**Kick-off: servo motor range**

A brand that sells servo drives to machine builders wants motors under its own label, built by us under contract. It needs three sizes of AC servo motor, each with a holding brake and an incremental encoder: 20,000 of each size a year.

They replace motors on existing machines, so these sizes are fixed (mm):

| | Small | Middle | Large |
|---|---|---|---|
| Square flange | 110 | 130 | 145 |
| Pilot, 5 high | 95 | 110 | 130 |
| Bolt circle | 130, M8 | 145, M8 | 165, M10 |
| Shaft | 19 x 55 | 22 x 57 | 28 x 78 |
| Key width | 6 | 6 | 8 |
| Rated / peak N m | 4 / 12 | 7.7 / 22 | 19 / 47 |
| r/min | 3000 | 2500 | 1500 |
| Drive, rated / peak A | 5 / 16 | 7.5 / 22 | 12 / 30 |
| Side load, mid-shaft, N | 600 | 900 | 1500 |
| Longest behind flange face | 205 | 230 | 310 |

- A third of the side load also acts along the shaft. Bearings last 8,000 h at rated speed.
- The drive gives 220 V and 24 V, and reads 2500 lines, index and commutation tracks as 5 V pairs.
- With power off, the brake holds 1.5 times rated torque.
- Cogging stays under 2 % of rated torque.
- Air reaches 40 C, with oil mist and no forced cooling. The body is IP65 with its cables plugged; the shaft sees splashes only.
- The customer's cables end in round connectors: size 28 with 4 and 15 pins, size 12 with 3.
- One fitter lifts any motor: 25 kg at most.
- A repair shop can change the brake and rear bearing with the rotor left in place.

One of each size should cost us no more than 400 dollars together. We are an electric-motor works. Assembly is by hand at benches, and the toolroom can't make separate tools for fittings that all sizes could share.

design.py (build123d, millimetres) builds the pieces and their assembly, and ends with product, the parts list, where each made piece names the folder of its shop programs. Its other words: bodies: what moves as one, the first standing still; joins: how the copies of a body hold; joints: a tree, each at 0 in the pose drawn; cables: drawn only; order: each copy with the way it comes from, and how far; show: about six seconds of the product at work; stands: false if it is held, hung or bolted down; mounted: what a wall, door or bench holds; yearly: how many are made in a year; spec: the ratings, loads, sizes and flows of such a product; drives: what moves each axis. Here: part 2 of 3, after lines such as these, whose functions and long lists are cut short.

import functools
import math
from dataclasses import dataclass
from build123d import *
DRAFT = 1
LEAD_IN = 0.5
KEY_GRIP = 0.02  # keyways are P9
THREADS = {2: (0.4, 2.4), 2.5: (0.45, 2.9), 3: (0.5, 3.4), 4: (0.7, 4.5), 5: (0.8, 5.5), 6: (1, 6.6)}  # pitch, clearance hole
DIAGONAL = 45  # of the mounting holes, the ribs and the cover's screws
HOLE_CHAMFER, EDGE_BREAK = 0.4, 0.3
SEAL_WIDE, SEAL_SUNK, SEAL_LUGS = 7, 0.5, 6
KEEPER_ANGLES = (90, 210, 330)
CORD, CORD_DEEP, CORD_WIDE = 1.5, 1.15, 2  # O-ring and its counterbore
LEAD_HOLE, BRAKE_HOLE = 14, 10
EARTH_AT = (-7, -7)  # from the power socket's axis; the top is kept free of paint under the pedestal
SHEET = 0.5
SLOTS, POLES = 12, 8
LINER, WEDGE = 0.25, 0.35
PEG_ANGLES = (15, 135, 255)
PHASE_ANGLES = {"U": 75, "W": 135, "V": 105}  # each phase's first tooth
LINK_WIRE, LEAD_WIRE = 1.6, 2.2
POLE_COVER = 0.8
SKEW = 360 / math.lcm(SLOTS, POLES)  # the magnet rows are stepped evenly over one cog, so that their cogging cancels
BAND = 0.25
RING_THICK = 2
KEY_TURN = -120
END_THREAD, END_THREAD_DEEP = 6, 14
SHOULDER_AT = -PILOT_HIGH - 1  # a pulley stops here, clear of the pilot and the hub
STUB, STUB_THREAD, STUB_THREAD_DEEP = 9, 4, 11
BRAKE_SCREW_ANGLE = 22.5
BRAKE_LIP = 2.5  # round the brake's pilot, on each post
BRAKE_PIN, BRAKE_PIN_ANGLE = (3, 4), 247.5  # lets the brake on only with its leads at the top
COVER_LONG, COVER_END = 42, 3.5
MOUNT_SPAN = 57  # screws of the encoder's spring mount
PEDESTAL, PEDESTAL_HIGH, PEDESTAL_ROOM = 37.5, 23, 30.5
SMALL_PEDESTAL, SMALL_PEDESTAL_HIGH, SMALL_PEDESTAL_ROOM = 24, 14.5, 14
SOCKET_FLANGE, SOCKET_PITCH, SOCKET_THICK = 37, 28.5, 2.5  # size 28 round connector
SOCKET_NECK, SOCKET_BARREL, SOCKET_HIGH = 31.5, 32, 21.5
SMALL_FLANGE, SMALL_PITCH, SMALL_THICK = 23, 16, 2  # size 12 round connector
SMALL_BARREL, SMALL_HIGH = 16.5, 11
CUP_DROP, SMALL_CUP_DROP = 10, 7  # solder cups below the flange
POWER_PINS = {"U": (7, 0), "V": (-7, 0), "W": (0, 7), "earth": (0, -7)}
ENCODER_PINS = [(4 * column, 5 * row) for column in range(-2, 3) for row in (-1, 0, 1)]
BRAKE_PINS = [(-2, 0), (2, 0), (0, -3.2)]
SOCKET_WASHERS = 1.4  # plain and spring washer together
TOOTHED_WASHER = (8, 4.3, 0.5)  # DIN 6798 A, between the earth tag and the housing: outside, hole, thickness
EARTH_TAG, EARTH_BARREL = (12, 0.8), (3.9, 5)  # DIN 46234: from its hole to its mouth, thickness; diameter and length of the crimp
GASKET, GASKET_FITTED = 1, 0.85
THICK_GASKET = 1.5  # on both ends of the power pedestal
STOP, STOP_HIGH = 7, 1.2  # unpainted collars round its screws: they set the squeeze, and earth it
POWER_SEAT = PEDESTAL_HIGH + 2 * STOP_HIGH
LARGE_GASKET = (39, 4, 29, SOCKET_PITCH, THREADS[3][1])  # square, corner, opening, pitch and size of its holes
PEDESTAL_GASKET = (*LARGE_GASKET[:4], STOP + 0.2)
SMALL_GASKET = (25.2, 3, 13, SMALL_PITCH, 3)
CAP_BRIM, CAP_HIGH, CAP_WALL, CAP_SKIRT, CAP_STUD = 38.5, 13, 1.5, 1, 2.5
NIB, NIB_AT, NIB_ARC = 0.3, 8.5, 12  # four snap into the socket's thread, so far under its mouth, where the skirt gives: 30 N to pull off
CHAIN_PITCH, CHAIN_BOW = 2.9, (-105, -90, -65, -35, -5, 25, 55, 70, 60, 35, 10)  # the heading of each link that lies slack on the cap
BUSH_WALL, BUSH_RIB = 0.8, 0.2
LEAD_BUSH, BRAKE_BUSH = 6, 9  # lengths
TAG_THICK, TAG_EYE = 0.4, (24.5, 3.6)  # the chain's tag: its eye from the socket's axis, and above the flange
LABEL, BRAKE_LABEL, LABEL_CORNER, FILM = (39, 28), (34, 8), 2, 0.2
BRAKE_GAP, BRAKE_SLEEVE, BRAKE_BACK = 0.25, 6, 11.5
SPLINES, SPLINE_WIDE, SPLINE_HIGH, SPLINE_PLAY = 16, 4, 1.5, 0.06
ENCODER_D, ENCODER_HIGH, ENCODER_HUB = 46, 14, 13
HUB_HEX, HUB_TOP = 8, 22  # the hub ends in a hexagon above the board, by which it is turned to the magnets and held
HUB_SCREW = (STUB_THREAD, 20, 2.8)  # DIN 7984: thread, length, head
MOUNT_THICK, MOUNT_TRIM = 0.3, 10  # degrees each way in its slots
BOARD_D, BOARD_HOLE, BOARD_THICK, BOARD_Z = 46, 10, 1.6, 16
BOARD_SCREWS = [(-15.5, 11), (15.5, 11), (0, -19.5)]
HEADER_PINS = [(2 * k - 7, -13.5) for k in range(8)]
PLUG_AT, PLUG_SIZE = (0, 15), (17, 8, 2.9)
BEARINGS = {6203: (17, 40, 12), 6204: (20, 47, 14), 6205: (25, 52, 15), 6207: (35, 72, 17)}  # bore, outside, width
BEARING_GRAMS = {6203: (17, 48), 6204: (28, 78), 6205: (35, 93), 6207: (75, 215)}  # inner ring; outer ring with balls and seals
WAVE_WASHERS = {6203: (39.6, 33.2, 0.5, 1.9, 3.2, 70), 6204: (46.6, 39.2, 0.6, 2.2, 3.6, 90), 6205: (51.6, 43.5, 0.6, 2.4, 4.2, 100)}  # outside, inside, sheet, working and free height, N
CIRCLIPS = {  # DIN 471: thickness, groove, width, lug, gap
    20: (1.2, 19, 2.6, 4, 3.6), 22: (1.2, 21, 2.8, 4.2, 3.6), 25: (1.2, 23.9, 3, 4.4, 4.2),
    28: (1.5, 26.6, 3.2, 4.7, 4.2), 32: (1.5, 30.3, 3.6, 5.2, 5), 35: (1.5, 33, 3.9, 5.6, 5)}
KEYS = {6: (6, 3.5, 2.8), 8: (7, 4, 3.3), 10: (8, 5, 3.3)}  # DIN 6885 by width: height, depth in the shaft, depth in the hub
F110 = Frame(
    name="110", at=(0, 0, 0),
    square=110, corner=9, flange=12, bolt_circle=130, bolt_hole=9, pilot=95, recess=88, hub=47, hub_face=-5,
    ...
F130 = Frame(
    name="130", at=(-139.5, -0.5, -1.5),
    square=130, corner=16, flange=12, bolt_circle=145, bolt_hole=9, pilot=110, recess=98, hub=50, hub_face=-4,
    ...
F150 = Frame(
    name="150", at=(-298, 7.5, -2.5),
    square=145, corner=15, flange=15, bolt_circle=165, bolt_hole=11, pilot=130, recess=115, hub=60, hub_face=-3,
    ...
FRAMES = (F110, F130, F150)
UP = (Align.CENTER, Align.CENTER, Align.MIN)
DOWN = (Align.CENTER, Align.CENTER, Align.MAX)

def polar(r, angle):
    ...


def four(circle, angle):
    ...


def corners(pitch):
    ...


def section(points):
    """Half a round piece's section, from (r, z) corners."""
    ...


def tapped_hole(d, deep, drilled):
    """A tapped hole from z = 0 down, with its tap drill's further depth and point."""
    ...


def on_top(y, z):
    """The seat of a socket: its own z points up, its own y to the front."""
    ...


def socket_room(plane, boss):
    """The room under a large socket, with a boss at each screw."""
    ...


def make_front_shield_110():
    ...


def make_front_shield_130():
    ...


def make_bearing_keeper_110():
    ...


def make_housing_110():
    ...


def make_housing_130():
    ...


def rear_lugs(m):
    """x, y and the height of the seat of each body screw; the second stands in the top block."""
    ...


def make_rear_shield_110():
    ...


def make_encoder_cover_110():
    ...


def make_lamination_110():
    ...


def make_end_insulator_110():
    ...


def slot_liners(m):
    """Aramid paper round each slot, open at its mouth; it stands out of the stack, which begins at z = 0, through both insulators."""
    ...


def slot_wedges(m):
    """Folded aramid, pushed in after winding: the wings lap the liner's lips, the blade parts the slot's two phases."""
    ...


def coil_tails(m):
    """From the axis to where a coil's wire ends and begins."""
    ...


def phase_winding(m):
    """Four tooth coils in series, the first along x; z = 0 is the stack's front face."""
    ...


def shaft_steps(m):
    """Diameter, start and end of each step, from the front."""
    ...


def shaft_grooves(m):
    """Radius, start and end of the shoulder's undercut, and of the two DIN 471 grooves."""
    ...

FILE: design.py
def shaft_profile(m, more=lambda d: 0):
    """(r, z) from the front end to the rear, with a lead-in on each step; more gives a step's grinding stock."""
    steps, points = shaft_steps(m), []
    edges = {m.keeper_at: EDGE_BREAK, m.rear_bearing_at: EDGE_BREAK, SHOULDER_AT: EDGE_BREAK * (m.land - m.shaft > 2)}  # shoulders keep their flat
    for before, (d, start, end), after in zip([0, *[s[0] for s in steps]], steps, [*[s[0] for s in steps[1:]], 0]):
        r, first, last = d / 2 + more(d), edges.get(start, LEAD_IN), edges.get(end, LEAD_IN)
        foot = r - first if d - before > 3 * first else before / 2 + more(before)  # a low step is all lead-in
        points += [(foot, start), (r, start + first)] if d > before else [(r, start)]
        points += [(r, end - last), (r - last, end)] if d > after else [(r, end)]
    return list(dict.fromkeys(points))


def shaft_keyways(m):
    """Shaft diameter, middle, width and length of each keyway, which faces +y."""
    return [(m.shaft, m.key_at, *m.key), (m.brake_hub[0], m.brake_key_at, *m.brake_key)]


def shaft(m):
    with BuildPart() as part:
        revolve(section([(0, -m.shaft_out), *shaft_profile(m), (0, m.shaft_end)]), Axis.Z)
        for r, start, end in shaft_grooves(m):
            revolve(section([(r, start), (r + 1.5, start), (r + 1.5, end), (r, end)]), Axis.Z, mode=Mode.SUBTRACT)
        for d, z, wide, long in shaft_keyways(m):  # DIN 6885 A
            with BuildSketch(Plane(on_top(d / 2, z))):
                SlotOverall(long, wide - KEY_GRIP, rotation=90)
            extrude(amount=-KEYS[wide][1], mode=Mode.SUBTRACT)
        for place, d, deep in ((Location((0, 0, -m.shaft_out), (180, 0, 0)), END_THREAD, END_THREAD_DEEP), (Pos(0, 0, m.shaft_end), STUB_THREAD, STUB_THREAD_DEEP)):
            with Locations(place):  # tapped centre holes
                add(tapped_hole(d, deep, deep + 4), mode=Mode.SUBTRACT)
                Cone(0, d / 2 + 0.4, (d / 2 + 0.4) * math.sqrt(3), align=DOWN, mode=Mode.SUBTRACT)
    return part.part


def make_shaft_110():
    return shaft(F110)


def make_shaft_130():
    return shaft(F130)


def make_shaft_150():
    return shaft(F150)


def drum_cuts(m):
    """Outside and bore from the end at z = -RING_THICK; the magnets' seat runs from z = 0."""
    r, hub, bore, end = m.drum / 2, m.drum_hub / 2, m.drum_bore / 2, m.stack + RING_THICK
    return {
        "outside": [(hub - 0.3, -RING_THICK), (hub, 0.3 - RING_THICK), (hub, 0), (r - 0.3, 0), (r, 0.3), (r, m.stack - 0.3), (r - 0.3, m.stack), (hub, m.stack), (hub, end - 0.3), (hub - 0.3, end)],
        "bore": [(bore + 0.8, -RING_THICK), (bore, 0.8 - RING_THICK), (bore, end - 0.8), (bore + 0.8, end)],
    }


def rotor_drum(m):
    cuts = drum_cuts(m)
    with BuildPart() as drum:
        revolve(section([*cuts["outside"], *cuts["bore"][::-1]]), Axis.Z)
    return drum.part


def make_rotor_drum_110():
    return rotor_drum(F110)


def make_rotor_drum_130():
    return rotor_drum(F130)


def make_rotor_drum_150():
    return rotor_drum(F150)


def ring_sizes(m):
    """Outside and inside diameter, with room for the epoxy."""
    return m.rotor - 2, m.drum_hub + 0.2


def balance_ring(m):
    outside, inside = ring_sizes(m)
    with BuildPart() as ring:
        with BuildSketch():
            Circle(outside / 2)
            Circle(inside / 2, mode=Mode.SUBTRACT)
        extrude(amount=RING_THICK)
    return ring.part


def make_balance_ring_110():
    return balance_ring(F110)


def make_balance_ring_130():
    return balance_ring(F130)


def make_balance_ring_150():
    return balance_ring(F150)


def magnet(m):
    inner, outer, long = m.drum / 2 + 0.03, m.rotor / 2 - BAND, m.stack / m.magnet_rows
    with BuildPart() as arc:
        revolve(section([(inner, 0), (outer, 0), (outer, long), (inner, long)]), Axis.Z, POLE_COVER * 360 / POLES)
    return arc.part


def magnet_band(m):
    with BuildPart() as band:
        Cylinder(m.rotor / 2, m.stack, align=UP)
        Cylinder(m.rotor / 2 - BAND, m.stack, align=UP, mode=Mode.SUBTRACT)
    return band.part


# ---- Pedestals, gaskets, caps and labels
def make_power_pedestal():
    with BuildPart() as pedestal:
        with BuildSketch():
            RectangleRounded(PEDESTAL + 0.8, PEDESTAL + 0.8, 4)
        extrude(amount=PEDESTAL_HIGH, taper=DRAFT)
        extrude(socket_room(Plane.XY, 5), PEDESTAL_HIGH, taper=DRAFT, mode=Mode.SUBTRACT)
        with Locations(*[place for x, y in corners(SOCKET_PITCH) for place in (Location((x, y, 0), (180, 0, 0)), Pos(x, y, PEDESTAL_HIGH))]):
            Cone(STOP / 2, STOP / 2 - 0.05, STOP_HIGH, align=UP)
        with Locations(*[(x, y, -STOP_HIGH) for x, y in corners(SOCKET_PITCH)]):
            Cone(2.5, 2.15, POWER_SEAT, align=UP, mode=Mode.SUBTRACT)
    return pedestal.part


def make_brake_pedestal():
    with BuildPart() as pedestal:
        with BuildSketch():
            RectangleRounded(SMALL_PEDESTAL + 0.5, SMALL_PEDESTAL + 0.5, 3)
        extrude(amount=SMALL_PEDESTAL_HIGH, taper=DRAFT)
        Cone(SMALL_PEDESTAL_ROOM / 2 + 0.5, SMALL_PEDESTAL_ROOM / 2, SMALL_PEDESTAL_HIGH, align=UP, mode=Mode.SUBTRACT)
        with Locations(*corners(SMALL_PITCH)):
            Cone(1.9, THREADS[2.5][1] / 2, SMALL_PEDESTAL_HIGH, align=UP, mode=Mode.SUBTRACT)
    return pedestal.part


def gasket(wide, corner, opening, pitch, hole, thick=GASKET):
    with BuildPart() as sheet:
        with BuildSketch():
            RectangleRounded(wide, wide, corner)
            Circle(opening / 2, mode=Mode.SUBTRACT)
            with Locations(*corners(pitch)):
                Circle(hole / 2, mode=Mode.SUBTRACT)
        extrude(amount=thick)
    return sheet.part


def make_large_gasket():
    return gasket(*LARGE_GASKET)


def make_pedestal_gasket():
    return gasket(*PEDESTAL_GASKET, THICK_GASKET)


def make_small_gasket():
    return gasket(*SMALL_GASKET)


def make_dust_cap():
    """z = 0 lies on the socket's mouth."""
    barrel, rim = SOCKET_BARREL / 2, CAP_WALL - CAP_HIGH
    mouth, skirt = barrel + 0.3, barrel + 0.3 + CAP_SKIRT
    with BuildPart() as cap:
        revolve(section([
            (CAP_STUD / 2, 0), (barrel + 0.1, 0, 0.4), (mouth, rim), (skirt, rim), (skirt + 0.2, -CAP_WALL, 0.4), (CAP_BRIM / 2, -CAP_WALL),
            (CAP_BRIM / 2 - 0.1, CAP_WALL, 0.6), (CAP_STUD / 2, CAP_WALL)]), Axis.Z)
        nib = section([(mouth + 0.1, 1 - NIB_AT), (barrel - NIB, -NIB_AT), (barrel - NIB, -0.5 - NIB_AT), (mouth + 0.1, -2 - NIB_AT)])
        for angle in range(0, 360, 90):
            revolve(Rot(0, 0, angle - NIB_ARC / 2) * nib, Axis.Z, NIB_ARC)
        with Locations((0, 0, -1)):  # grip ribs
            with PolarLocations(skirt - 0.1, 4, start_angle=45):
                Cone(0.7, 0.9, CAP_HIGH - 5, align=DOWN)
    return cap.part


def label(size):
    with BuildPart() as film:
        with BuildSketch():
            RectangleRounded(*size, LABEL_CORNER)
        extrude(amount=FILM)
    return film.part


def make_rating_label():
    return label(LABEL)


def make_brake_label():
    return label(BRAKE_LABEL)


def make_encoder_board():
    with BuildPart() as board:
        with BuildSketch():
            Circle(BOARD_D / 2)
            Circle(BOARD_HOLE / 2, mode=Mode.SUBTRACT)
            with Locations(*BOARD_SCREWS):
                Circle(2.2 / 2, mode=Mode.SUBTRACT)
            with Locations(*HEADER_PINS):
                Circle(0.8 / 2, mode=Mode.SUBTRACT)
        extrude(amount=BOARD_THICK)
    return board.part


# ---- Bought units
def large_socket(pins, pin, hole):
    """A flanged size 28 socket with pin contacts; z = 0 is the underside of its flange."""
    with BuildPart() as socket:
        with BuildSketch():
            RectangleRounded(SOCKET_FLANGE, SOCKET_FLANGE, 4)
            with Locations(*corners(SOCKET_PITCH)):
                Circle(hole / 2, mode=Mode.SUBTRACT)
        extrude(amount=SOCKET_THICK)
        neck, barrel, groove = SOCKET_NECK / 2, SOCKET_BARREL / 2, SOCKET_HIGH - NIB_AT
        revolve(section([
            (0, -6), (12, -6), (12, 1), (neck, 1), (neck, 5.5), (neck - 0.6, 5.5), (neck - 0.6, 7), (neck, 7), (neck, 10), (barrel, 10.5),
            (barrel, groove - 1.7), (barrel - NIB - 0.1, groove - 0.7), (barrel - NIB - 0.1, groove - 0.1), (barrel, groove + 0.5),
            (barrel, SOCKET_HIGH - 0.5), (barrel - 0.5, SOCKET_HIGH), (13.5, SOCKET_HIGH), (13.5, 8), (0, 8)]), Axis.Z)
        with Locations((0, 13, 8)):  # key
            Box(2.5, 2, SOCKET_HIGH - 9, align=UP)
        with Locations(*[(x, -z, -CUP_DROP) for x, z in pins]):
            Cylinder(pin / 2, CUP_DROP + SOCKET_HIGH - 5, align=UP)
    return socket.part


def make_power_socket():
    return large_socket(POWER_PINS.values(), 3, 4.3)


def make_encoder_socket():
    return large_socket(ENCODER_PINS, 1.5, 3.4)


def make_brake_socket():
    with BuildPart() as socket:
        with BuildSketch():
            RectangleRounded(SMALL_FLANGE, SMALL_FLANGE, 3)
            with Locations(*corners(SMALL_PITCH)):
                Circle(THREADS[2.5][1] / 2, mode=Mode.SUBTRACT)
        extrude(amount=SMALL_THICK)
        barrel = SMALL_BARREL / 2
        revolve(section([(0, -4), (5.5, -4), (5.5, 1), (barrel, 1), (barrel, SMALL_HIGH - 0.4), (barrel - 0.4, SMALL_HIGH), (barrel - 1.5, SMALL_HIGH), (barrel - 1.5, 3), (0, 3)]), Axis.Z)
        with Locations((0, barrel - 1.7, 3)):  # key
            Box(1.5, 1.2, SMALL_HIGH - 4, align=UP)
        with Locations(*[(x, -z, -SMALL_CUP_DROP) for x, z in BRAKE_PINS]):
            Cylinder(0.8, SMALL_CUP_DROP + SMALL_HIGH - 1.5, align=UP)
    return socket.part


def make_chain_tag():
    """Lies under a socket's screw, with its eye standing up along x."""
    reach = TAG_EYE[0] - SOCKET_PITCH / math.sqrt(2)
    with BuildPart() as tag:
        with BuildSketch():
            Circle(3.4)
            Rectangle(reach + TAG_THICK / 2, 3.6, align=(Align.MIN, Align.CENTER))
            Circle(2.1, mode=Mode.SUBTRACT)
        extrude(amount=TAG_THICK)
        with BuildSketch(Plane.YZ.offset(reach - TAG_THICK / 2)):
            Rectangle(3.6, TAG_EYE[1], align=(Align.CENTER, Align.MIN))
            with Locations((0, TAG_EYE[1])):
                Circle(1.8)
                Circle(1, mode=Mode.SUBTRACT)
        extrude(amount=TAG_THICK)
    return tag.part


def make_cap_chain():
    """An eye stud in the middle of the cap, a bow of links on it, and links over the brim, along x, down to the tag; z = 0 is the socket's mouth."""
    wire, bend = 0.35, 1.25
    eye = SOCKET_THICK + TAG_EYE[1] - SOCKET_HIGH
    joints = [Vector(*polar(0.6, CHAIN_BOW[0]), 3.7)]
    for k, heading in enumerate(CHAIN_BOW):
        x, y = polar(CHAIN_PITCH, heading)
        joints.append(Vector(joints[-1].X + x, joints[-1].Y + y, max(4 - 0.4 * k, 3)))
    joints += [Vector(x, 0, z) for x, z in ((20.4, 2.3), (21.9, -0.2), (22.6, -3), (23.3, -5.8), (24, -8.6), (TAG_EYE[0], -11.4), (TAG_EYE[0], eye + 1.1))]
    with BuildPart() as stud:
        Cylinder(CAP_STUD / 2, CAP_WALL, align=UP)
        Cone(CAP_STUD / 2 - 0.4, CAP_STUD / 2 + 0.4, 1.5, align=DOWN)  # barb
        with Locations((0, 0, CAP_WALL)):
            Cylinder(2, 0.5, align=UP)
        with Locations(Pos(0, 0, 3.4) * Rot(0, 0, CHAIN_BOW[0]) * Rot(90, 0, 0)):
            Torus(bend + 0.1, wire)
    links = []
    for k, (a, b) in enumerate(zip(joints, joints[1:])):
        run = b - a
        long, slope, heading = run.length, math.degrees(math.atan2(run.Z, math.hypot(run.X, run.Y))), math.degrees(math.atan2(run.Y, run.X))
        roll = 90 * ((len(joints) - k + 1) % 2) if k > len(CHAIN_BOW) + 1 else (45 if k % 2 else -45) if k else 0
        with BuildPart() as link:
            with BuildSketch(mode=Mode.PRIVATE) as loop:
                SlotCenterToCenter(long - bend, 2 * bend)
            with BuildSketch(Plane.YZ):
                with Locations((bend, 0)):
                    Circle(wire)
            sweep(path=loop.wire())
        links.append(Pos((a + b) / 2) * Rot(0, 0, heading) * Rot(0, -slope, 0) * Rot(roll, 0, 0) * link.part)
    return Compound([solid for part in (stud.part, *links) for solid in part.solids()])


def make_earth_tag():
    """A ring terminal, with its barrel along x."""
    (outside, hole, _), (reach, thick), (barrel, long) = TOOTHED_WASHER, EARTH_TAG, EARTH_BARREL
    with BuildPart() as tag:
        with BuildSketch():
            Circle(outside / 2)
            Rectangle(reach - long + 1, barrel - 0.4, align=(Align.MIN, Align.CENTER))
            Circle(hole / 2, mode=Mode.SUBTRACT)
        extrude(amount=thick)
        with BuildSketch(Plane.YZ.offset(reach)):
            with Locations((0, barrel / 2 - 0.1)):
                Circle(barrel / 2)
                Circle(barrel / 2 - thick, mode=Mode.SUBTRACT)
        extrude(amount=-long)
    return tag.part


def make_earth_washer():
    outside, hole, thick = TOOTHED_WASHER
    with BuildPart() as washer:
        with BuildSketch():
            Circle(outside / 2)
            Circle(hole / 2, mode=Mode.SUBTRACT)
            with PolarLocations(outside / 2, 11):
                Rectangle(2, 0.5, mode=Mode.SUBTRACT)
        extrude(amount=thick)
    return washer.part


def lead_bush(hole, long):
    """Keeps the leads off the edges of their hole, in which two ribs hold it; its collar stands on z = 0."""
    r = hole / 2
    ribs = [corner for z in (-3.5, -1.5) for corner in ((r, z - 1), (r + BUSH_RIB, z), (r, z))]
    with BuildPart() as bush:
        revolve(section([(r - BUSH_WALL, -long), (r - 0.3, -long), (r, 0.8 - long), *ribs, (r, 0), (r + 0.7, 0), (r + 0.7, 0.7), (r - BUSH_WALL, 0.7, 0.5)]), Axis.Z)
    return bush.part


def brake_sleeves(m):
    return [polar(m.brake[0] / 2 - BRAKE_SLEEVE / 2 - 1, angle) for angle in (30, 150, 270)]


def brake_coil_room(m):
    """Inner and outer radius, front and back of the coil's pocket."""
    return m.brake_bore / 2 + 6, m.brake[0] / 2 - 8, sum(m.brake_plates) + BRAKE_GAP, m.brake[1] - BRAKE_BACK


def brake_body(m):
    """Front plate at z = 0, three sleeves, and the coil's pot, whose back has a pilot, a pin and tapped holes."""
    r, long, bore, pilot = m.brake[0] / 2, m.brake[1], m.brake_bore / 2, m.brake_pilot / 2
    (inner, outer, pole, floor), clear, step = brake_coil_room(m), bore + SPLINE_HIGH + 0.5, long - BRAKE_LIP - 0.5
    with BuildPart() as body:
        revolve(section([(clear + LEAD_IN, 0), (r, 0), (r, m.brake_plates[0]), (clear, m.brake_plates[0]), (clear, LEAD_IN)]), Axis.Z)
        revolve(section([
            (bore, pole), (inner, pole), (inner, floor), (outer, floor), (outer, pole), (r, pole), (r, step - 1), (r - 1, step),
            (pilot, step), (pilot, long - 0.8), (pilot - 0.8, long), (bore, long)]), Axis.Z)
        with Locations((*polar(m.brake_circle / 2, BRAKE_PIN_ANGLE), long)):
            Cylinder(BRAKE_PIN[0] / 2, BRAKE_PIN[1], align=UP)
        with Locations(*brake_sleeves(m)):
            Cylinder(BRAKE_SLEEVE / 2, pole, align=UP)
        with Locations(*[(x, y, long) for x, y in four(m.brake_circle, BRAKE_SCREW_ANGLE)]):
            Cylinder(m.brake_screw[0] / 2, BRAKE_BACK - 1.5, align=DOWN, mode=Mode.SUBTRACT)
    return body.part


def brake_coil(m):
    inner, outer, pole, floor = brake_coil_room(m)
    with BuildPart() as coil:
        revolve(section([(inner, pole + 0.5), (outer, pole + 0.5), (outer, floor), (inner, floor)]), Axis.Z)
    return coil.part


def brake_armature(m):
    with BuildPart() as armature:
        with BuildSketch(Plane.XY.offset(sum(m.brake_plates[:2]))):
            Circle(m.brake[0] / 2 - 0.5)
            Circle(m.brake_bore / 2 + SPLINE_HIGH + 0.5, mode=Mode.SUBTRACT)
            with Locations(*brake_sleeves(m)):
                Circle(BRAKE_SLEEVE / 2 + 0.1, mode=Mode.SUBTRACT)
        extrude(amount=m.brake_plates[2])
    return armature.part


def spline(m, play):
    """The outline of the brake hub's teeth, or with play that of the disc's bore."""
    root = m.brake_bore / 2 - SPLINE_PLAY + play
    with BuildSketch() as teeth:
        Circle(root)
        with PolarLocations(root, SPLINES):
            Rectangle(2 * SPLINE_HIGH, SPLINE_WIDE + play)
    return teeth.sketch


def brake_disc(m):
    """Stays in the brake, and slides onto the hub's teeth."""
    with BuildPart() as disc:
        with BuildSketch(Plane.XY.offset(m.brake_plates[0])):
            Circle(m.brake[0] / 2 - BRAKE_SLEEVE - 2)
            add(spline(m, SPLINE_PLAY), mode=Mode.SUBTRACT)
        extrude(amount=m.brake_plates[1])
    return disc.part


def brake_hub(m):
    (bore, outside, long), wide = m.brake_hub, m.brake_key[0]
    tip, end = m.brake_bore / 2 + SPLINE_HIGH + 0.2, sum(m.brake_plates) - 1
    with BuildPart() as hub:
        extrude(spline(m, 0), long)
        revolve(section([
            (bore / 2 + LEAD_IN, 0), (tip, 0), (tip, end - 2), (tip - 2, end), (outside / 2, end), (outside / 2, long), (bore / 2, long), (bore / 2, LEAD_IN)]), Axis.Z, mode=Mode.INTERSECT)
        Box(wide, bore / 2 + KEYS[wide][2], long, align=(Align.CENTER, Align.MIN, Align.MIN), mode=Mode.SUBTRACT)
    return hub.part


def make_encoder_body():
    r, bore = ENCODER_D / 2, ENCODER_HUB / 2 + 0.1
    with BuildPart() as body:
        revolve(section([(bore, MOUNT_THICK), (r - 5, MOUNT_THICK), (r - 5, 1.5), (r, 1.5), (r, ENCODER_HIGH), (bore, ENCODER_HIGH), (bore, 11.5), (r - 2, 11.5), (r - 2, 7.5), (bore, 7.5)]), Axis.Z)
        with Locations(*[(x, y, BOARD_Z) for x, y in BOARD_SCREWS]):
            Cylinder(2.2, BOARD_Z - ENCODER_HIGH, align=DOWN)
            Cylinder(1, 4.2, align=DOWN, mode=Mode.SUBTRACT)
        with Locations(*[(x, y, ENCODER_HIGH) for x, y in HEADER_PINS]):
            Cylinder(0.35, BOARD_Z + BOARD_THICK + 1 - ENCODER_HIGH, align=UP)
    return body.part


def make_encoder_disc():
    """The hub, which sits on the shaft's stub, with the code disc."""
    hub = ENCODER_HUB / 2
    with BuildPart() as disc:
        revolve(section([
            (STUB / 2 + 0.3, -1), (hub, -1), (hub, 9), (19, 9), (19, 10), (hub, 10), (hub, ENCODER_HIGH), (2.2, ENCODER_HIGH),
            (2.2, ENCODER_HIGH - 3), (STUB / 2 + 0.01, ENCODER_HIGH - 3), (STUB / 2 + 0.01, -0.5)]), Axis.Z)
        with BuildSketch(Plane.XY.offset(ENCODER_HIGH)):
            RegularPolygon(HUB_HEX / 2, 6, major_radius=False)
            Circle(2.2, mode=Mode.SUBTRACT)
        extrude(amount=HUB_TOP - ENCODER_HIGH)
    return disc.part


def make_encoder_mount():
    """A winged leaf, stiff against turning; the slots under its screws trim the commutation angle."""
    with BuildPart() as mount:
        with BuildSketch():
            Circle(MOUNT_SPAN / 2 + 3.5)
            Rectangle(2 * MOUNT_SPAN, 28, mode=Mode.INTERSECT)
            Circle(ENCODER_D / 2 - 3)
            Circle(ENCODER_HUB / 2 + 1, mode=Mode.SUBTRACT)
            for turn in (0, 180):
                SlotArc(CenterArc((0, 0), 22.5, turn - 24, 48, mode=Mode.PRIVATE), 3.5, mode=Mode.SUBTRACT)
                SlotArc(CenterArc((0, 0), MOUNT_SPAN / 2, turn - MOUNT_TRIM, 2 * MOUNT_TRIM, mode=Mode.PRIVATE), 3.2, mode=Mode.SUBTRACT)
        extrude(amount=MOUNT_THICK)
    return mount.part


def make_encoder_plug():
    with BuildPart() as plug:
        Box(*PLUG_SIZE, align=UP)
        with Locations((0, PLUG_SIZE[1] / 2, PLUG_SIZE[2])):  # key
            Box(10, 4, 1.2, align=(Align.CENTER, Align.CENTER, Align.CENTER), mode=Mode.SUBTRACT)
    return plug.part


# ---- Standard parts
def bearing_ring(number, outer):
    bore, outside, wide = BEARINGS[number]
    split, race = (bore + 0.32 * (outside - bore)) / 2, (outside - 0.3 * (outside - bore)) / 2
    with BuildPart() as ring:
        if outer:  # with its balls and seals
            revolve(section([(split + 0.05, 0.3), (race, 0.3), (race, 0), (outside / 2, 0, 0.6), (outside / 2, wide, 0.6), (race, wide), (race, wide - 0.3), (split + 0.05, wide - 0.3)]), Axis.Z)
        else:
            revolve(section([(bore / 2, 0, 0.6), (split, 0), (split, wide), (bore / 2, wide, 0.6)]), Axis.Z)
        with Locations((0, 0, wide / 2)):  # the row of balls, and its raceway
            Torus((bore + outside) / 4, 0.14 * (outside - bore) + 0.05 * (not outer), mode=Mode.ADD if outer else Mode.SUBTRACT)
    return ring.part


def shaft_seal(m):
    """Closed face at z = 0, open side and garter spring toward +z, with its lip on the shaft's land."""
    r, h, w = m.land / 2, (m.seal[1] - m.land) / 2, SEAL_WIDE
    case = [(0.93, 0), (1, 0.1), (1, 0.9), (0.93, 1), (0.76, 1), (0.72, 0.95), (0.72, 0.28)]
    lip = [(0.3, 0.28), (0.25, 0.42), (0.3, 0.56), (0.42, 0.6), (0.42, 0.9), (0.36, 0.95), (0.2, 0.95), (0, 0.72), (0.205, 0.28), (0.22, 0)]
    with BuildPart() as seal:
        revolve(section([*[(r + a * h, b * w) for a, b in case], *[(r + a * w, b * w) for a, b in lip]]), Axis.Z)
        with Locations((0, 0, 0.2 * w)):
            with PolarLocations(r + 0.7 * h, SEAL_LUGS):  # lugs inside the case
                Box(0.22 * h, 0.5 * h, 0.65 * w, align=UP)
    return seal.part


def wave_washer(number):
    outside, inside, thick, high = WAVE_WASHERS[number][:4]
    wave = (high - thick) / 2
    edges = [Edge.make_spline([(*polar(d / 2, a), wave + wave * math.cos(math.radians(3 * a))) for a in range(0, 360, 10)], periodic=True) for d in (inside, outside)]
    with BuildPart() as washer:
        extrude(Face.make_surface_from_curves(*edges), amount=thick, dir=(0, 0, 1))
    return washer.part


def circlip(d):
    thick, groove, wide, lug, gap = CIRCLIPS[d]
    inner, across = groove / 2, gap / 2 + 2
    with BuildPart() as ring:
        with BuildSketch():
            with Locations((0, 0.2 * wide)):
                Circle(inner + 0.8 * wide)
            with Locations((-across, -0.6 * inner), (across, -0.6 * inner)):
                Rectangle(4, inner + lug, align=(Align.CENTER, Align.MAX))
            Circle(inner + lug, mode=Mode.INTERSECT)
            Circle(inner, mode=Mode.SUBTRACT)
            Rectangle(gap, inner + 2 * lug, align=(Align.CENTER, Align.MAX), mode=Mode.SUBTRACT)
            with Locations(*[(side * across, -math.sqrt((inner + lug - 2) ** 2 - across**2)) for side in (-1, 1)]):
                Circle(1, mode=Mode.SUBTRACT)
        extrude(amount=thick)
    return ring.part


def parallel_key(wide, long):
    with BuildPart() as key:
        with BuildSketch():
            SlotOverall(long, wide)
        extrude(amount=KEYS[wide][0])
        chamfer(key.faces().sort_by(Axis.Z)[0].edges() + key.faces().sort_by(Axis.Z)[-1].edges(), 0.3)
    return key.part


def o_ring(bore):
    with BuildPart() as ring:
        Torus((bore + CORD) / 2, CORD / 2)
    return ring.part


def shank(d, long):
    return [(0, -long), (d / 2 - 0.12 * d, -long), (d / 2, 0.12 * d - long)]


def cap_screw(d, long, low=0):
    """ISO 4762; or DIN 7984."""
    (head, key), high = (7, 2.5) if low else {5: (8.5, 4), 6: (10, 5)}[d], low or d
    with BuildPart() as screw:
        revolve(section([*shank(d, long), (d / 2, 0), (head / 2, 0), (head / 2, 0.9 * high), (0.45 * head, high), (0, high)]), Axis.Z)
        with BuildSketch(Plane.XY.offset(high)):
            RegularPolygon(key / 2, 6, major_radius=False)
        extrude(amount=-0.55 * d, mode=Mode.SUBTRACT)
    return screw.part


def sunk_screw(d, long):
    """ISO 10642."""
    with BuildPart() as screw:
        revolve(section([*shank(d, long), (d / 2, -0.62 * d), (1.12 * d, 0), (0, 0)]), Axis.Z)
        with BuildSketch():
            RegularPolygon({4: 2.5, 5: 3}[d] / 2, 6, major_radius=False)
        extrude(amount=-0.44 * d, mode=Mode.SUBTRACT)
    return screw.part


def pan_screw(d, long, washers=0):
    """ISO 7045; or a screw with captive washers of that height, whose head is smaller in M4."""
    head, high = {2: (4, 1.6), 2.5: (5, 2.1), 3: (5.6, 2.4), 4: (7, 2.8) if washers else (8, 3.1)}[d]
    under = [(head / 2, 0), (head / 2, washers / 2), (head / 2 - 0.5, washers / 2), (head / 2 - 0.5, washers)] if washers else []
    with BuildPart() as screw:
        revolve(section([*shank(d, long - washers), (d / 2, 0), *under, (head / 2, washers), (head / 2, washers + 0.6 * high, 0.3 * high), (0.25 * head, washers + high, 0.6 * high), (0, washers + high)]), Axis.Z)
        with Locations((0, 0, washers + high)):
            for turn in (0, 90):
                Box(0.55 * head, 0.2 * d, 1.2 * high, rotation=(0, 0, turn), mode=Mode.SUBTRACT)
    return screw.part


# ---- Where each piece sits
FLIP = Rot(180, 0, 0)


def stand(m):
    return Pos(m.at[0], m.at[1], m.half) * Rot(0, 0, m.at[2] + 180) * Rot(90, 0, 0)


def socket_seats(m):
    """The underside of each socket's flange."""
    return {
        "power": on_top(m.half + POWER_SEAT, m.power_at),
        "brake": on_top(m.half + SMALL_PEDESTAL_HIGH + 2 * GASKET_FITTED, m.brake_at),
        "encoder": on_top(m.tower + GASKET_FITTED, m.cover_at + PEDESTAL / 2),
    }


@functools.cache
def seats(m):
    """For each role in a motor: the piece's name and its places."""
    n, turn, sockets = m.name, Rot(0, 0, KEY_TURN), socket_seats(m)
    along = lambda *zs: [Pos(0, 0, z) for z in zs]
    squeeze = (GASKET - GASKET_FITTED) / 2
    under = lambda seat: seat * Pos(0, 0, squeeze - GASKET)
    top = {"power": on_top(m.half, m.power_at), "brake": on_top(m.half, m.brake_at)}
    chain = {"power": -m.chain_turn, "encoder": -45}
    front, hub = BEARINGS[m.front_bearing][0], m.brake_hub[0]
    lugs = [Pos(x, y, m.housing_end + high) for x, y, high in rear_lugs(m)]
    earth = Pos(EARTH_AT[0], 0, EARTH_AT[1]) * top["power"]

    def socket_screws(which):
        return [sockets[which] * Pos(*polar(SOCKET_PITCH / math.sqrt(2), chain[which] + 90 * k), SOCKET_THICK + TAG_THICK * (k == 0)) for k in range(4)]

    def magnet_seat(row, pole):
        return Pos(0, 0, m.stack_at + row * m.stack / m.magnet_rows) * Rot(0, 0, pole * 360 / POLES + row * SKEW / m.magnet_rows)

    return {
        "front shield": (f"Front shield {n}", along(0)),
        "housing": (f"Housing {n}", along(m.flange)),
        "rear shield": (f"Rear shield {n}", along(m.housing_end)),
        "cover": (f"Encoder cover {n}", along(m.cover_at)),
        "keeper": (f"Bearing keeper {n}", along(m.keeper_at)),
        "laminations": (f"Lamination {n}", along(*[m.stack_at + SHEET * k for k in range(round(m.stack / SHEET))])),
        "insulators": (f"End insulator {n}", [Pos(0, 0, m.stack_at) * Rot(0, 0, PEG_ANGLES[0]) * FLIP, Pos(0, 0, m.stack_end) * Rot(0, 0, PEG_ANGLES[0])]),
        "liners": (f"Slot liners {n}", along(m.stack_at)),
        "wedges": (f"Slot wedges {n}", along(m.stack_at)),
        "windings": (f"Phase winding {n}", [Pos(0, 0, m.stack_at) * Rot(0, 0, angle) for angle in PHASE_ANGLES.values()]),
        "shaft": (f"Shaft {n}", [turn]),
        "drum": (f"Rotor drum {n}", along(m.stack_at)),
        "magnets": (f"Magnet {n}", [magnet_seat(row, pole) for row in range(m.magnet_rows) for pole in range(POLES)]),
        "band": (f"Magnet band {n}", along(m.stack_at)),
        "rings": (f"Balance ring {n}", along(m.stack_at - RING_THICK, m.stack_end)),
        "key": ("Key {}x{}".format(*m.key), [turn * on_top(m.shaft / 2 - KEYS[m.key[0]][1], m.key_at) * Rot(0, 0, 90)]),
        "brake key": ("Key {}x{}".format(*m.brake_key), [turn * on_top(hub / 2 - KEYS[m.brake_key[0]][1], m.brake_key_at) * Rot(0, 0, 90)]),
        "front circlip": (f"Circlip {front}", along(m.front_bearing_at - CIRCLIPS[front][0])),
        "brake circlip": (f"Circlip {hub}", along(m.brake_front + m.brake_hub[2])),
        "front inner": (f"Bearing {m.front_bearing} C3 inner ring", along(m.front_bearing_at)),
        "front outer": (f"Bearing {m.front_bearing} C3 outer ring", along(m.front_bearing_at)),
        "rear inner": (f"Bearing {m.rear_bearing} inner ring", along(m.rear_bearing_at)),
        "rear outer": (f"Bearing {m.rear_bearing} outer ring", along(m.rear_bearing_at)),
        "wave washer": (f"Wave washer {n}", along(m.washer_at)),
        "seal": (f"Shaft seal {n}", [Pos(0, 0, m.seal_at + SEAL_WIDE) * FLIP]),
        "front ring": (f"O-ring {m.stator}", along(m.flange + CORD_DEEP / 2)),
        "rear ring": (f"O-ring {m.rear_bore}", along(m.housing_end - CORD_DEEP / 2)),
        "cover ring": (f"O-ring {m.cover_bore}", along(m.cover_at + CORD_DEEP / 2)),
        "brake body": (f"Brake body {n}", along(m.brake_front)),
        "brake coil": (f"Brake coil {n}", along(m.brake_front)),
        "brake armature": (f"Brake armature {n}", along(m.brake_front)),
        "brake disc": (f"Brake disc {n}", [Pos(0, 0, m.brake_front) * turn]),
        "brake hub": (f"Brake hub {n}", [Pos(0, 0, m.brake_front) * turn]),
        "encoder body": ("Encoder body", along(m.encoder_at)),
        "encoder disc": ("Encoder disc", along(m.encoder_at)),
        "encoder mount": ("Encoder mount", along(m.encoder_at)),
        "board": ("Encoder board", along(m.encoder_at + BOARD_Z)),
        "plug": ("Encoder plug", [Pos(*PLUG_AT, m.encoder_at + BOARD_Z + BOARD_THICK)]),
        "power pedestal": ("Power pedestal", [top["power"] * Pos(0, 0, STOP_HIGH)]),
        "brake pedestal": ("Brake pedestal", [top["brake"] * Pos(0, 0, GASKET_FITTED)]),
        "pedestal gaskets": ("Pedestal gasket", [top["power"] * Pos(0, 0, z + (STOP_HIGH - THICK_GASKET) / 2) for z in (0, POWER_SEAT - STOP_HIGH)]),
        "large gasket": ("Large gasket", [under(sockets["encoder"])]),
        "small gaskets": ("Small gasket", [top["brake"] * Pos(0, 0, -squeeze), under(sockets["brake"])]),
        "power socket": ("Power socket", [sockets["power"]]),
        "brake socket": ("Brake socket", [sockets["brake"]]),
        "encoder socket": ("Encoder socket", [sockets["encoder"]]),
        "caps": ("Dust cap", [sockets[which] * Pos(0, 0, SOCKET_HIGH) for which in chain]),
        "chains": ("Cap chain", [sockets[which] * Pos(0, 0, SOCKET_HIGH) * Rot(0, 0, angle) for which, angle in chain.items()]),
        "tags": ("Chain tag", [sockets[which] * Rot(0, 0, angle) * Pos(SOCKET_PITCH / math.sqrt(2), 0, SOCKET_THICK) for which, angle in chain.items()]),
        "earth washer": ("Earth washer", [earth]),
        "earth tag": ("Earth tag", [earth * Pos(0, 0, TOOTHED_WASHER[2])]),
        "power bush": ("Power lead bush", [on_top(m.half, m.lead_hole_at)]),
        "brake bush": ("Brake lead bush", [top["brake"]]),
        "label": ("Rating label", [on_top(m.half, m.label_at)]),
        "brake label": ("Brake label", [on_top(m.half, m.brake_label_at)] if m.brake_label_at else []),
        "front screws": (f"Cap screw M{m.screw}x{m.front_screw}", [Pos(x, y, m.counterbore[1]) * FLIP for x, y in four(m.screw_circle, m.screw_angle)]),
        "rear screws": (f"Cap screw M{m.screw}x{m.lug_screw}", [lugs[0], *lugs[2:]]),
        "block screw": (f"Cap screw M{m.screw}x{m.block_screw}", [lugs[1]]),
        "keeper screws": ("Pan screw M3x8", [Pos(*polar(m.keeper_circle / 2, angle), m.keeper_at + m.keeper[0]) for angle in KEEPER_ANGLES]),
        "brake screws": ("Sunk screw M{}x{}".format(*m.brake_screw), [Pos(x, y, m.mount_at) for x, y in four(m.brake_circle, BRAKE_SCREW_ANGLE)]),
        "hub screw": ("Encoder hub screw", along(m.encoder_at + HUB_TOP)),
        "mount screws": ("Pan screw M3x5", [Pos(side * MOUNT_SPAN / 2, 0, m.encoder_at + MOUNT_THICK) for side in (-1, 1)]),
        "earth screw": ("Earth screw", [earth * Pos(0, 0, TOOTHED_WASHER[2] + EARTH_TAG[1])]),
        "board screws": ("Pan screw M2x5", [Pos(x, y, m.encoder_at + BOARD_Z + BOARD_THICK) for x, y in BOARD_SCREWS]),
        "cover screws": ("Cover screw", [Pos(x, y, m.cover_at + COVER_LONG) for x, y in four(m.cover_circle, DIAGONAL)]),
        "power screws": ("Power socket screw", socket_screws("power")),
        "encoder screws": ("Encoder socket screw", socket_screws("encoder")),
        "small screws": ("Brake socket screw", [sockets["brake"] * Pos(x, y, SMALL_THICK) for x, y in corners(SMALL_PITCH)]),
    }


def fitted(name, piece):
    """Every copy of a piece, motor by motor."""
    return [stand(m) * place * piece for m in FRAMES for other, places in seats(m).values() if other == name for place in places]


@functools.cache
def copies(m):
    """For each role in a motor, the names of its copies."""
    counts, named = {}, {}
    for frame in FRAMES[:FRAMES.index(m) + 1]:
        for role, (name, places) in seats(frame).items():
            named[role] = [f"{name}-{counts.get(name, 0) + k + 1}" for k in range(len(places))]
            counts[name] = counts.get(name, 0) + len(places)
    return named


def spot(m, *point):
    return [round(v, 3) for v in (stand(m) * Pos(*point)).position]


def way(m, *direction):
    return [round(v, 6) for v in (Location((0, 0, 0), stand(m).orientation) * Pos(Vector(*direction).normalized())).position]


# ---- The product
def female(d, mouth, end):
    return {"male": False, "d": d, "pitch": THREADS[d][0], "from": list(mouth), "to": list(end)}


def special_screw(name, what, finish, d, long):
    """A screw that is sold with washers, a seal or a patch; long is its thread under z = 0."""
    return bought(name, what, "bolt steel 23MnB4", finish, threads=[{"male": True, "d": d, "pitch": THREADS[d][0], "from": [0, 0, 0], "to": [0, 0, -long]}])


def made(name, material, finish, **more):
    return {name: {"folder": name.lower().replace(" ", "_"), "material": material, "finish": finish, **more}}


def bought(name, what, material, finish, **more):
    return {name: {"bought": what, "material": material, "finish": finish, **more}}


BLACK, YELLOW = "#141414 paint", "brass"
ENCODER = "optical incremental encoder 46, 2500 lines with index and U V W tracks, 5 V 0.1 A, -20 to 100 C, with spring mount"
CIRCLIP_NAMES = {d: f"shaft circlip DIN 471 {d} x {t}, groove {groove} x {t + 0.1:.1f}" for d, (t, groove, *_) in CIRCLIPS.items()}

def frame_pieces(m):
    n, (torque, amps), washer = m.name, m.brake_rating, WAVE_WASHERS[m.rear_bearing]
    (turns, strands, wire, copper), arc = m.winding, POLE_COVER * math.pi * (m.drum + m.magnet) / POLES * m.magnet * m.stack / m.magnet_rows
    brake = f"spring-applied servo brake {torque} N m, 24 V {amps} A, bore {m.brake_hub[0]}, {m.brake[0]} x {m.brake[1]}"
    brake_threads = [female(m.brake_screw[0], (x, y, m.brake[1]), (x, y, m.brake[1] - BRAKE_BACK + 1.5)) for x, y in four(m.brake_circle, BRAKE_SCREW_ANGLE)]
    return {
        **made(f"Housing {n}", "aluminium 6063-T6", BLACK),
        **made(f"Front shield {n}", "aluminium A380", "aluminium", inside=BLACK),  # black all over but for the machined faces
        **made(f"Rear shield {n}", "aluminium A380", BLACK),
        **made(f"Encoder cover {n}", "aluminium A380", BLACK),
        **made(f"Bearing keeper {n}", "structural steel S355", "zinc steel"),
        **made(f"Lamination {n}", "electrical steel M400-50A", "steel"),
        **made(f"End insulator {n}", "PBT-GF30 V0", "#e6dcbe plastic"),
        **made(f"Shaft {n}", "steel C45", "bright steel"),
        **made(f"Rotor drum {n}", "structural steel S355", "steel"),
        **made(f"Balance ring {n}", "brass C260", "brass"),
        **bought(f"Slot liners {n}", f"aramid slot paper {LINER}, class F", "paper", "#efe6c8 plastic"),
        **bought(f"Slot wedges {n}", f"folded aramid slot wedges {WEDGE} with phase separator, class F", "paper", "#efe6c8 plastic"),
        **bought(f"Phase winding {n}", f"enamelled copper wire {strands} x {wire}, class F, 220 V {m.rating[3]} A, four coils of {turns} turns wound in place", "copper", "copper", grams=copper),
        **bought(f"Magnet {n}", f"arc magnet NdFeB N38SH, {m.magnet} x {m.stack / m.magnet_rows:g}, nickel plated", "NdFeB", "nickel", grams=round(0.0075 * arc, 1)),
        **bought(f"Magnet band {n}", "glass banding tape with epoxy", "glass-epoxy", "#d9d2a0 plastic", grams=round(0.0019 * math.pi * m.rotor * BAND * m.stack, 1)),
        **bought(f"Brake body {n}", brake, "mild steel S235", "zinc steel", threads=brake_threads),
        **bought(f"Brake coil {n}", brake, "copper", "copper", grams=round(m.brake[0] * m.brake[1] * 0.055)),
        **bought(f"Brake armature {n}", brake, "mild steel S235", "steel"),
        **bought(f"Brake disc {n}", brake, "steel with linings", "#3a342e plastic", grams=round(m.brake[0] ** 2 * 0.006)),
        **bought(f"Brake hub {n}", brake, "steel C45", "steel"),
        **bought(f"Shaft seal {n}", "rotary shaft seal {} x {} x 7, type A, fkm".format(*m.seal), "rubber FKM", "#2f5d46 rubber"),
        **bought(f"Wave washer {n}", f"wave spring washer for bearing {m.rear_bearing}, {washer[0]} x {washer[1]} x {washer[2]}, free {washer[4]} high, {washer[5]} N at {washer[3]}", "spring steel", "bright steel", flexible=True),
    }


def standard_pieces():
    """The screws among them go in with medium thread-locker."""
    names, pieces = {name for m in FRAMES for name, places in seats(m).values() if places}, {}
    for name in sorted(names):
        kind, _, size = name.rpartition(" ")
        if kind in ("Cap screw", "Sunk screw", "Pan screw"):
            standard = {"Cap screw": "ISO4762", "Sunk screw": "ISO10642", "Pan screw": "ISO7045"}[kind]
            pieces[name] = {"bought": f"{standard} {size}", "finish": "zinc steel" if kind == "Pan screw" else "blackened steel"}
        elif kind == "O-ring":
            pieces[name] = {"bought": f"ORING {size}x{CORD}", "material": "rubber NBR", "finish": "black rubber"}
        elif kind == "Circlip":
            pieces |= bought(name, CIRCLIP_NAMES[int(size)], "spring steel", "blackened spring steel")
        elif kind == "Key":
            wide, long = map(int, size.split("x"))
            pieces |= bought(name, f"parallel key DIN6885 A {wide} x {KEYS[wide][0]} x {long}, steel C45", "steel C45", "bright steel")
    for m in FRAMES:
        for end, number in (("front", m.front_bearing), ("rear", m.rear_bearing)):
            bearing = "deep groove ball bearing {}-2RS C3, {} x {} x {}".format(number, *BEARINGS[number])
            for ring, grams in zip(("inner", "outer"), BEARING_GRAMS[number]):
                pieces |= bought(seats(m)[f"{end} {ring}"][0], bearing, "bearing steel 100Cr6", "bright steel", grams=grams)
    return pieces


def shared_pieces():
    return {
        **made("Power pedestal", "aluminium A380", BLACK),
        **made("Brake pedestal", "aluminium A380", BLACK),
        **made("Large gasket", "rubber NBR", "black rubber"),
        **made("Pedestal gasket", "rubber NBR", "black rubber"),
        **made("Small gasket", "rubber NBR", "black rubber"),
        **made("Dust cap", "LDPE", "#c9cfcb plastic"),
        **made("Rating label", "PET", "#dfeae6 plastic"),
        **made("Brake label", "PET", "#dfeae6 plastic"),
        **made("Encoder board", "FR4", "green plastic"),
        **bought("Encoder body", ENCODER, "aluminium", "aluminium", grams=55, threads=[female(2, (x, y, BOARD_Z), (x, y, BOARD_Z - 4.2)) for x, y in BOARD_SCREWS]),
        **bought("Encoder disc", ENCODER, "brass", "brass", grams=12),
        **bought("Encoder mount", ENCODER, "stainless spring steel 301", "stainless steel", grams=4),
        **bought("Encoder plug", "JST SH header with keyed plug, 15 pins, 50 V 1 A", "PA6", "#efe9d8 plastic", grams=1),
        **bought("Power socket", "round flange socket, size 28, 4 pins, 500 V 25 A", "aluminium", BLACK, grams=48),
        **bought("Encoder socket", "round flange socket, size 28, 15 pins, 250 V 5 A", "aluminium", BLACK, grams=45),
        **bought("Brake socket", "round flange socket, size 12, 3 pins, 125 V 5 A", "aluminium", BLACK, grams=9),
        **bought("Cap chain", "link chain 0.7 x 5 with eye stud, nickel plated", "brass", "nickel", grams=0.9),
        **bought("Chain tag", "chain eye tag M4, nickel plated", "brass", "nickel", grams=0.15),
        **bought("Earth tag", "crimp ring terminal DIN 46234 M4, 1.5 to 2.5 mm2", "copper, tinned", "tinned", grams=0.7),
        **bought("Earth washer", "serrated lock washer DIN 6798 A 4.3", "spring steel", "zinc steel"),
        **bought("Power lead bush", f"ribbed cable grommet for a hole of {LEAD_HOLE}, {LEAD_BUSH} long", "silicone", "#b5482e rubber"),
        **bought("Brake lead bush", f"ribbed cable grommet for a hole of {BRAKE_HOLE}, {BRAKE_BUSH} long", "silicone", "#b5482e rubber"),
        # The holes of the next three lead into the motor, so each screw seals its own.
        **special_screw("Power socket screw", "pan head screw M4x35 with captive washers and thread-sealing patch, yellow zinc", YELLOW, 4, 35 - SOCKET_WASHERS),
        **special_screw("Brake socket screw", "pan head screw M2.5x25 with thread-sealing patch, yellow zinc", YELLOW, 2.5, 25),
        **special_screw("Cover screw", "self-sealing pan head screw M4x45, NBR ring under its head", "zinc steel", 4, 45),
        **special_screw("Encoder hub screw", "low head socket screw DIN 7984 M{}x{} with thread-locking patch".format(*HUB_SCREW), "blackened steel", *HUB_SCREW[:2]),
        "Earth screw": {"bought": "ISO7045 M4x6", "finish": "zinc steel"},
        "Encoder socket screw": {"bought": "ISO7045 M3x10", "finish": YELLOW},
    }


def rotor_body(m):
    roles = ("shaft", "drum", "magnets", "band", "rings", "key", "brake key", "front circlip", "brake circlip", "front inner", "rear inner", "brake hub", "brake disc", "encoder disc", "hub screw")
    return [name for role in roles for name in copies(m)[role]]


def joins(m):
    c = copies(m)
    each = lambda role, other, how: [[name, c[other][0], how] for name in c[role]]
    return [
        *[[a, b, "weld"] for a, b in zip(c["laminations"], c["laminations"][1:])],  # pressed on a jig, and TIG welded without filler along the six grooves
        *each("laminations", "housing", "press"),  # shrunk in
        [c["insulators"][0], c["laminations"][0], "glue"], [c["insulators"][1], c["laminations"][-1], "glue"],  # by the varnish
        *each("liners", "laminations", "glue"), *each("windings", "liners", "glue"), *each("wedges", "liners", "glue"),
        *each("drum", "shaft", "press"), *each("magnets", "drum", "glue"), *each("rings", "drum", "glue"), *each("band", "magnets", "glue"),
        *each("key", "shaft", "press"), *each("brake key", "shaft", "press"), *each("front inner", "shaft", "press"), *each("rear inner", "shaft", "press"),
        *each("front circlip", "shaft", "snap"), *each("brake circlip", "shaft", "snap"),
        *each("front outer", "front shield", "press"), *each("seal", "front shield", "press"),
        *each("plug", "board", "solder"),
        *each("label", "housing", "glue"), *each("brake label", "rear shield" if m.has_cup else "housing", "glue"),
        *each("power bush", "housing", "press"), *each("brake bush", "rear shield" if m.has_cup else "housing", "press"),
        [c["caps"][0], c["power socket"][0], "snap"], [c["caps"][1], c["encoder socket"][0], "snap"],
        *[[chain, cap, "snap"] for chain, cap in zip(c["chains"], c["caps"])], *[[chain, tag, "linked"] for chain, tag in zip(c["chains"], c["tags"])],
    ]


def order(m):
    c = copies(m)
    front, rear, top = way(m, 0, 0, -1), way(m, 0, 0, 1), [0, 0, 1]
    keyside = way(m, *polar(1, 90 + KEY_TURN), 0)
    put = lambda names, side, travel: {"put": names, "from": side, "travel": travel}
    both = lambda *roles: [name for role in roles for name in c[role]]
    stator, rotor, nose, tail = (f"{group} {m.name}" for group in ("stator", "rotor", "front end", "rear end"))
    long = m.shaft_out + m.shaft_end + 20
    rows = [c["magnets"][POLES * row:POLES * (row + 1)] for row in range(m.magnet_rows)]
    return [
        put(c["housing"], top, 20),
        {"group": stator, "steps": [
            {"put": c["laminations"][:1]}, *[put([name], rear, 4) for name in c["laminations"][1:]], put(c["insulators"][:1], front, 10), put(c["insulators"][1:], rear, 10),
            put(c["liners"], rear, m.stack + 20), *[{"put": [name], "in_place": "wound"} for name in c["windings"]], put(c["wedges"], front, m.stack + 20)]},
        put([f"@{stator}"], front, m.stack_end + 20),  # its leads toward their hole, within 3 degrees
        {"group": rotor, "steps": [
            {"put": c["shaft"]}, put(c["drum"], front, long), put(c["rings"][1:], rear, long), *[put(row, front, m.stack + 10) for row in rows[::-1]],
            put(c["rings"][:1], front, long), {"put": c["band"], "in_place": "wound"}, put(c["brake key"], keyside, 10)]},
        {"group": nose, "steps": [
            {"put": c["front shield"]}, put(both("front inner", "front outer"), rear, 25), put(c["keeper"], rear, 10), put(c["keeper screws"], rear, 15),
            put([f"@{rotor}"], rear, m.shaft_out + 40), put(c["front circlip"], front, m.shaft_out + 15), put(c["seal"], front, m.shaft_out + 15), put(c["front ring"], rear, long)]},
        put([f"@{nose}"], front, m.shaft_end + 10),
        put(c["front screws"], front, 30),
        put(c["brake hub"], rear, m.shaft_end - m.brake_front + 10),
        put(c["brake circlip"], rear, m.shaft_end - m.brake_front),
        put(both("rear inner", "rear outer"), rear, 45),
        {"group": tail, "steps": [
            {"put": c["rear shield"]}, put(c["wave washer"], front, 60), put(c["rear ring"], front, 15),
            put(both("brake body", "brake coil", "brake armature", "brake disc"), front, 60), put(c["brake screws"], rear, 40)]},
        put([f"@{tail}"], rear, m.shaft_end - m.brake_front + 10),  # the brake's leads are drawn through their hole first; the shaft is turned until the hub's teeth enter
        put(both("rear screws", "block screw"), rear, 60),
        put(both("encoder body", "encoder disc", "encoder mount"), rear, 20),
        put(c["mount screws"], rear, 30),
        {"group": f"board {m.name}", "steps": [{"put": c["board"]}, put(c["plug"], rear, 10)]},
        put([f"@board {m.name}"], rear, 15),
        put(c["board screws"], rear, 15),
        # Phasing: with the brake open, direct current from U to V and W pulls the rotor to its zero. The hub is turned to the index
        # and held by its hexagon while its screw is tightened; the mount's slots trim what is left.
        put(c["hub screw"], rear, 30),
        put(c["cover ring"], rear, 40),
        put(c["cover"], rear, 40),
        put(c["cover screws"], rear, 50),
        put(both("power bush", "brake bush", "earth washer"), top, 15),
        put(c["earth tag"], top, 15),
        put(c["earth screw"], top, 15),
        put([c["pedestal gaskets"][0], c["large gasket"][0], c["small gaskets"][0]], top, 20),
        put(both("power pedestal", "brake pedestal"), top, 30),
        put([c["pedestal gaskets"][1], c["small gaskets"][1]], top, 20),
        put(both("power socket", "brake socket", "encoder socket"), top, 40),
        put(c["tags"], top, 30),
        put(both("power screws", "encoder screws", "small screws"), top, 60),
        put(c["caps"], top, 20),
        {"put": c["chains"], "in_place": "opened"},
        put(both("label", "brake label"), top, 60),
        put(c["key"], keyside, 10),
    ]


def cable(m, d, colour, *points):
    return {"d": d, "finish": f"{colour} plastic", "through": [["frame", spot(m, *at), way(m, *heading)] for at, heading in points]}


def power_leads(m):
    """Each lies in a loose turn inside the pedestal, so that the socket lifts off for soldering."""
    down, level, hole, (inner, outer) = (0, -1, 0), m.lead_level, m.lead_hole_at, coil_tails(m)
    post = {name: polar(outer, angle) for name, angle in PHASE_ANGLES.items()}
    through = lambda x, z: [((x, m.half - deep, hole + z), down) for deep in (0, LEAD_BUSH - 1)]
    ends = {
        "U": [*through(3, 2.5), ((post["U"][0] - 0.8, post["U"][1] + 0.6, level), (0.8, -0.6, 0))],
        "V": [*through(-3, 2.5), ((post["V"][0] + 0.8, post["V"][1] + 0.6, level), (-0.8, -0.6, 0))],
        "W": [*through(0, 4.5), ((-10, outer - 7, level), (-1, -0.3, 0)), ((post["W"][0] + 1, post["W"][1], level), (-1, -0.2, 0))],
        "earth": [((EARTH_AT[0] + EARTH_TAG[0] - deep, m.half + TOOTHED_WASHER[2] + EARTH_BARREL[0] / 2 - 0.1, m.power_at + EARTH_AT[1]), (-1, 0, 0)) for deep in (0, EARTH_BARREL[1] - 1)],
    }
    runs = []
    for (name, (x, z)), colour in zip(POWER_PINS.items(), ("red", "yellow", "blue", "green")):
        cup, start = m.half + POWER_SEAT - CUP_DROP, math.degrees(math.atan2(z, x))
        turn = [((u, cup - 2.5 * k, m.power_at + v), (v, -1.6, -u)) for k in (1, 2, 3) for u, v in [polar(11, start - 90 * k)]]
        runs.append(cable(m, LEAD_WIRE, colour, ((x, cup, m.power_at + z), down), *turn, *ends[name]))
    tails = sorted(angle + 270 for angle in PHASE_ANGLES.values())
    for a, b in zip(tails, tails[1:]):  # star point
        runs.append(cable(m, LINK_WIRE, "white", *[((*polar(inner, angle), m.stack_end + m.coil_high + 1), (*polar(1, angle + 90), 0)) for angle in (a + 2, b - 2)]))
    return runs


def brake_leads(m):
    """Their slack is a hairpin on either side, between the brake and its casing."""
    down, r, cup = (0, -1, 0), m.brake[0] / 2, m.half + SMALL_PEDESTAL_HIGH + 2 * GASKET_FITTED - SMALL_CUP_DROP
    runs = []
    for (x, z), colour, side in zip(BRAKE_PINS, ("red", "black"), (1, -1)):
        round_brake = lambda angle, back, on: ((*polar(r + 2, 90 + side * angle), m.brake_at - back), (*polar(on, 90 + side * (angle + 90)), on**2 - 1))
        runs.append(cable(
            m, 1.6, colour, ((x, cup, m.brake_at + z), down), ((x, m.half - BRAKE_BUSH + 1, m.brake_at + z), down),
            round_brake(10, 0, 1), round_brake(28, 0, 1), round_brake(33, 4, 0), round_brake(28, 8, -1), round_brake(10, 8, -1), ((x, r, m.brake_at - 8), (side, -1, 0))))
    return runs


def encoder_leads(m):
    """They lie in a loop behind the board, tied to either side of the hub, so that the cover lifts far enough to pull the plug."""
    up, down, rear, plug, edge = (0, 1, 0), (0, -1, 0), (0, 0, 1), m.encoder_at + BOARD_Z + BOARD_THICK + 1.2, PLUG_AT[1] + PLUG_SIZE[1] / 2
    colours = ("grey", "red", "black", "blue", "green", "yellow", "white", "brown", "orange", "purple", "pink", "blue", "green", "yellow", "white")
    loop = [(edge, 0, up), (edge + 3.5, 3.2, rear), (edge, 6.4, down), (0, 6.4, down), (-edge, 6.4, down), (-edge - 3.5, 9.7, rear), (-edge, 13, up), (edge, 13, up)]
    across = lambda k, y: k - 7 if y else k - 7 + math.copysign(HUB_HEX, k - 7)
    return [
        cable(m, 0.8, colour, *[((across(k, y), y, plug + back), heading) for y, back, heading in loop], ((x, m.tower + GASKET_FITTED - CUP_DROP, m.cover_at + PEDESTAL / 2 + z), up))
        for k, ((x, z), colour) in enumerate(zip(ENCODER_PINS, colours))]


if __name__ == "__main__":
    assembly = Compound(children=[
        *fitted("Housing 110", make_housing_110()),  # Housing 110
        *fitted("Front shield 110", make_front_shield_110()),  # Front shield 110
        *fitted("Rear shield 110", make_rear_shield_110()),  # Rear shield 110
        *fitted("Encoder cover 110", make_encoder_cover_110()),  # Encoder cover 110
        *fitted("Bearing keeper 110", make_bearing_keeper_110()),  # Bearing keeper 110
        *fitted("Lamination 110", make_lamination_110()),  # Lamination 110
        *fitted("End insulator 110", make_end_insulator_110()),  # End insulator 110
        *fitted("Shaft 110", make_shaft_110()),  # Shaft 110
        *fitted("Rotor drum 110", make_rotor_drum_110()),  # Rotor drum 110
        *fitted("Balance ring 110", make_balance_ring_110()),  # Balance ring 110
        *fitted("Slot liners 110", slot_liners(F110)),  # Slot liners 110
        *fitted("Slot wedges 110", slot_wedges(F110)),  # Slot wedges 110
        *fitted("Phase winding 110", phase_winding(F110)),  # Phase winding 110
        *fitted("Magnet 110", magnet(F110)),  # Magnet 110
        *fitted("Magnet band 110", magnet_band(F110)),  # Magnet band 110
        *fitted("Brake body 110", brake_body(F110)),  # Brake body 110
        *fitted("Brake coil 110", brake_coil(F110)),  # Brake coil 110
        *fitted("Brake armature 110", brake_armature(F110)),  # Brake armature 110
        *fitted("Brake disc 110", brake_disc(F110)),  # Brake disc 110
        *fitted("Brake hub 110", brake_hub(F110)),  # Brake hub 110
        *fitted("Shaft seal 110", shaft_seal(F110)),  # Shaft seal 110
        *fitted("Wave washer 110", wave_washer(F110.rear_bearing)),  # Wave washer 110
        *fitted("Housing 130", make_housing_130()),  # Housing 130
        *fitted("Front shield 130", make_front_shield_130()),  # Front shield 130
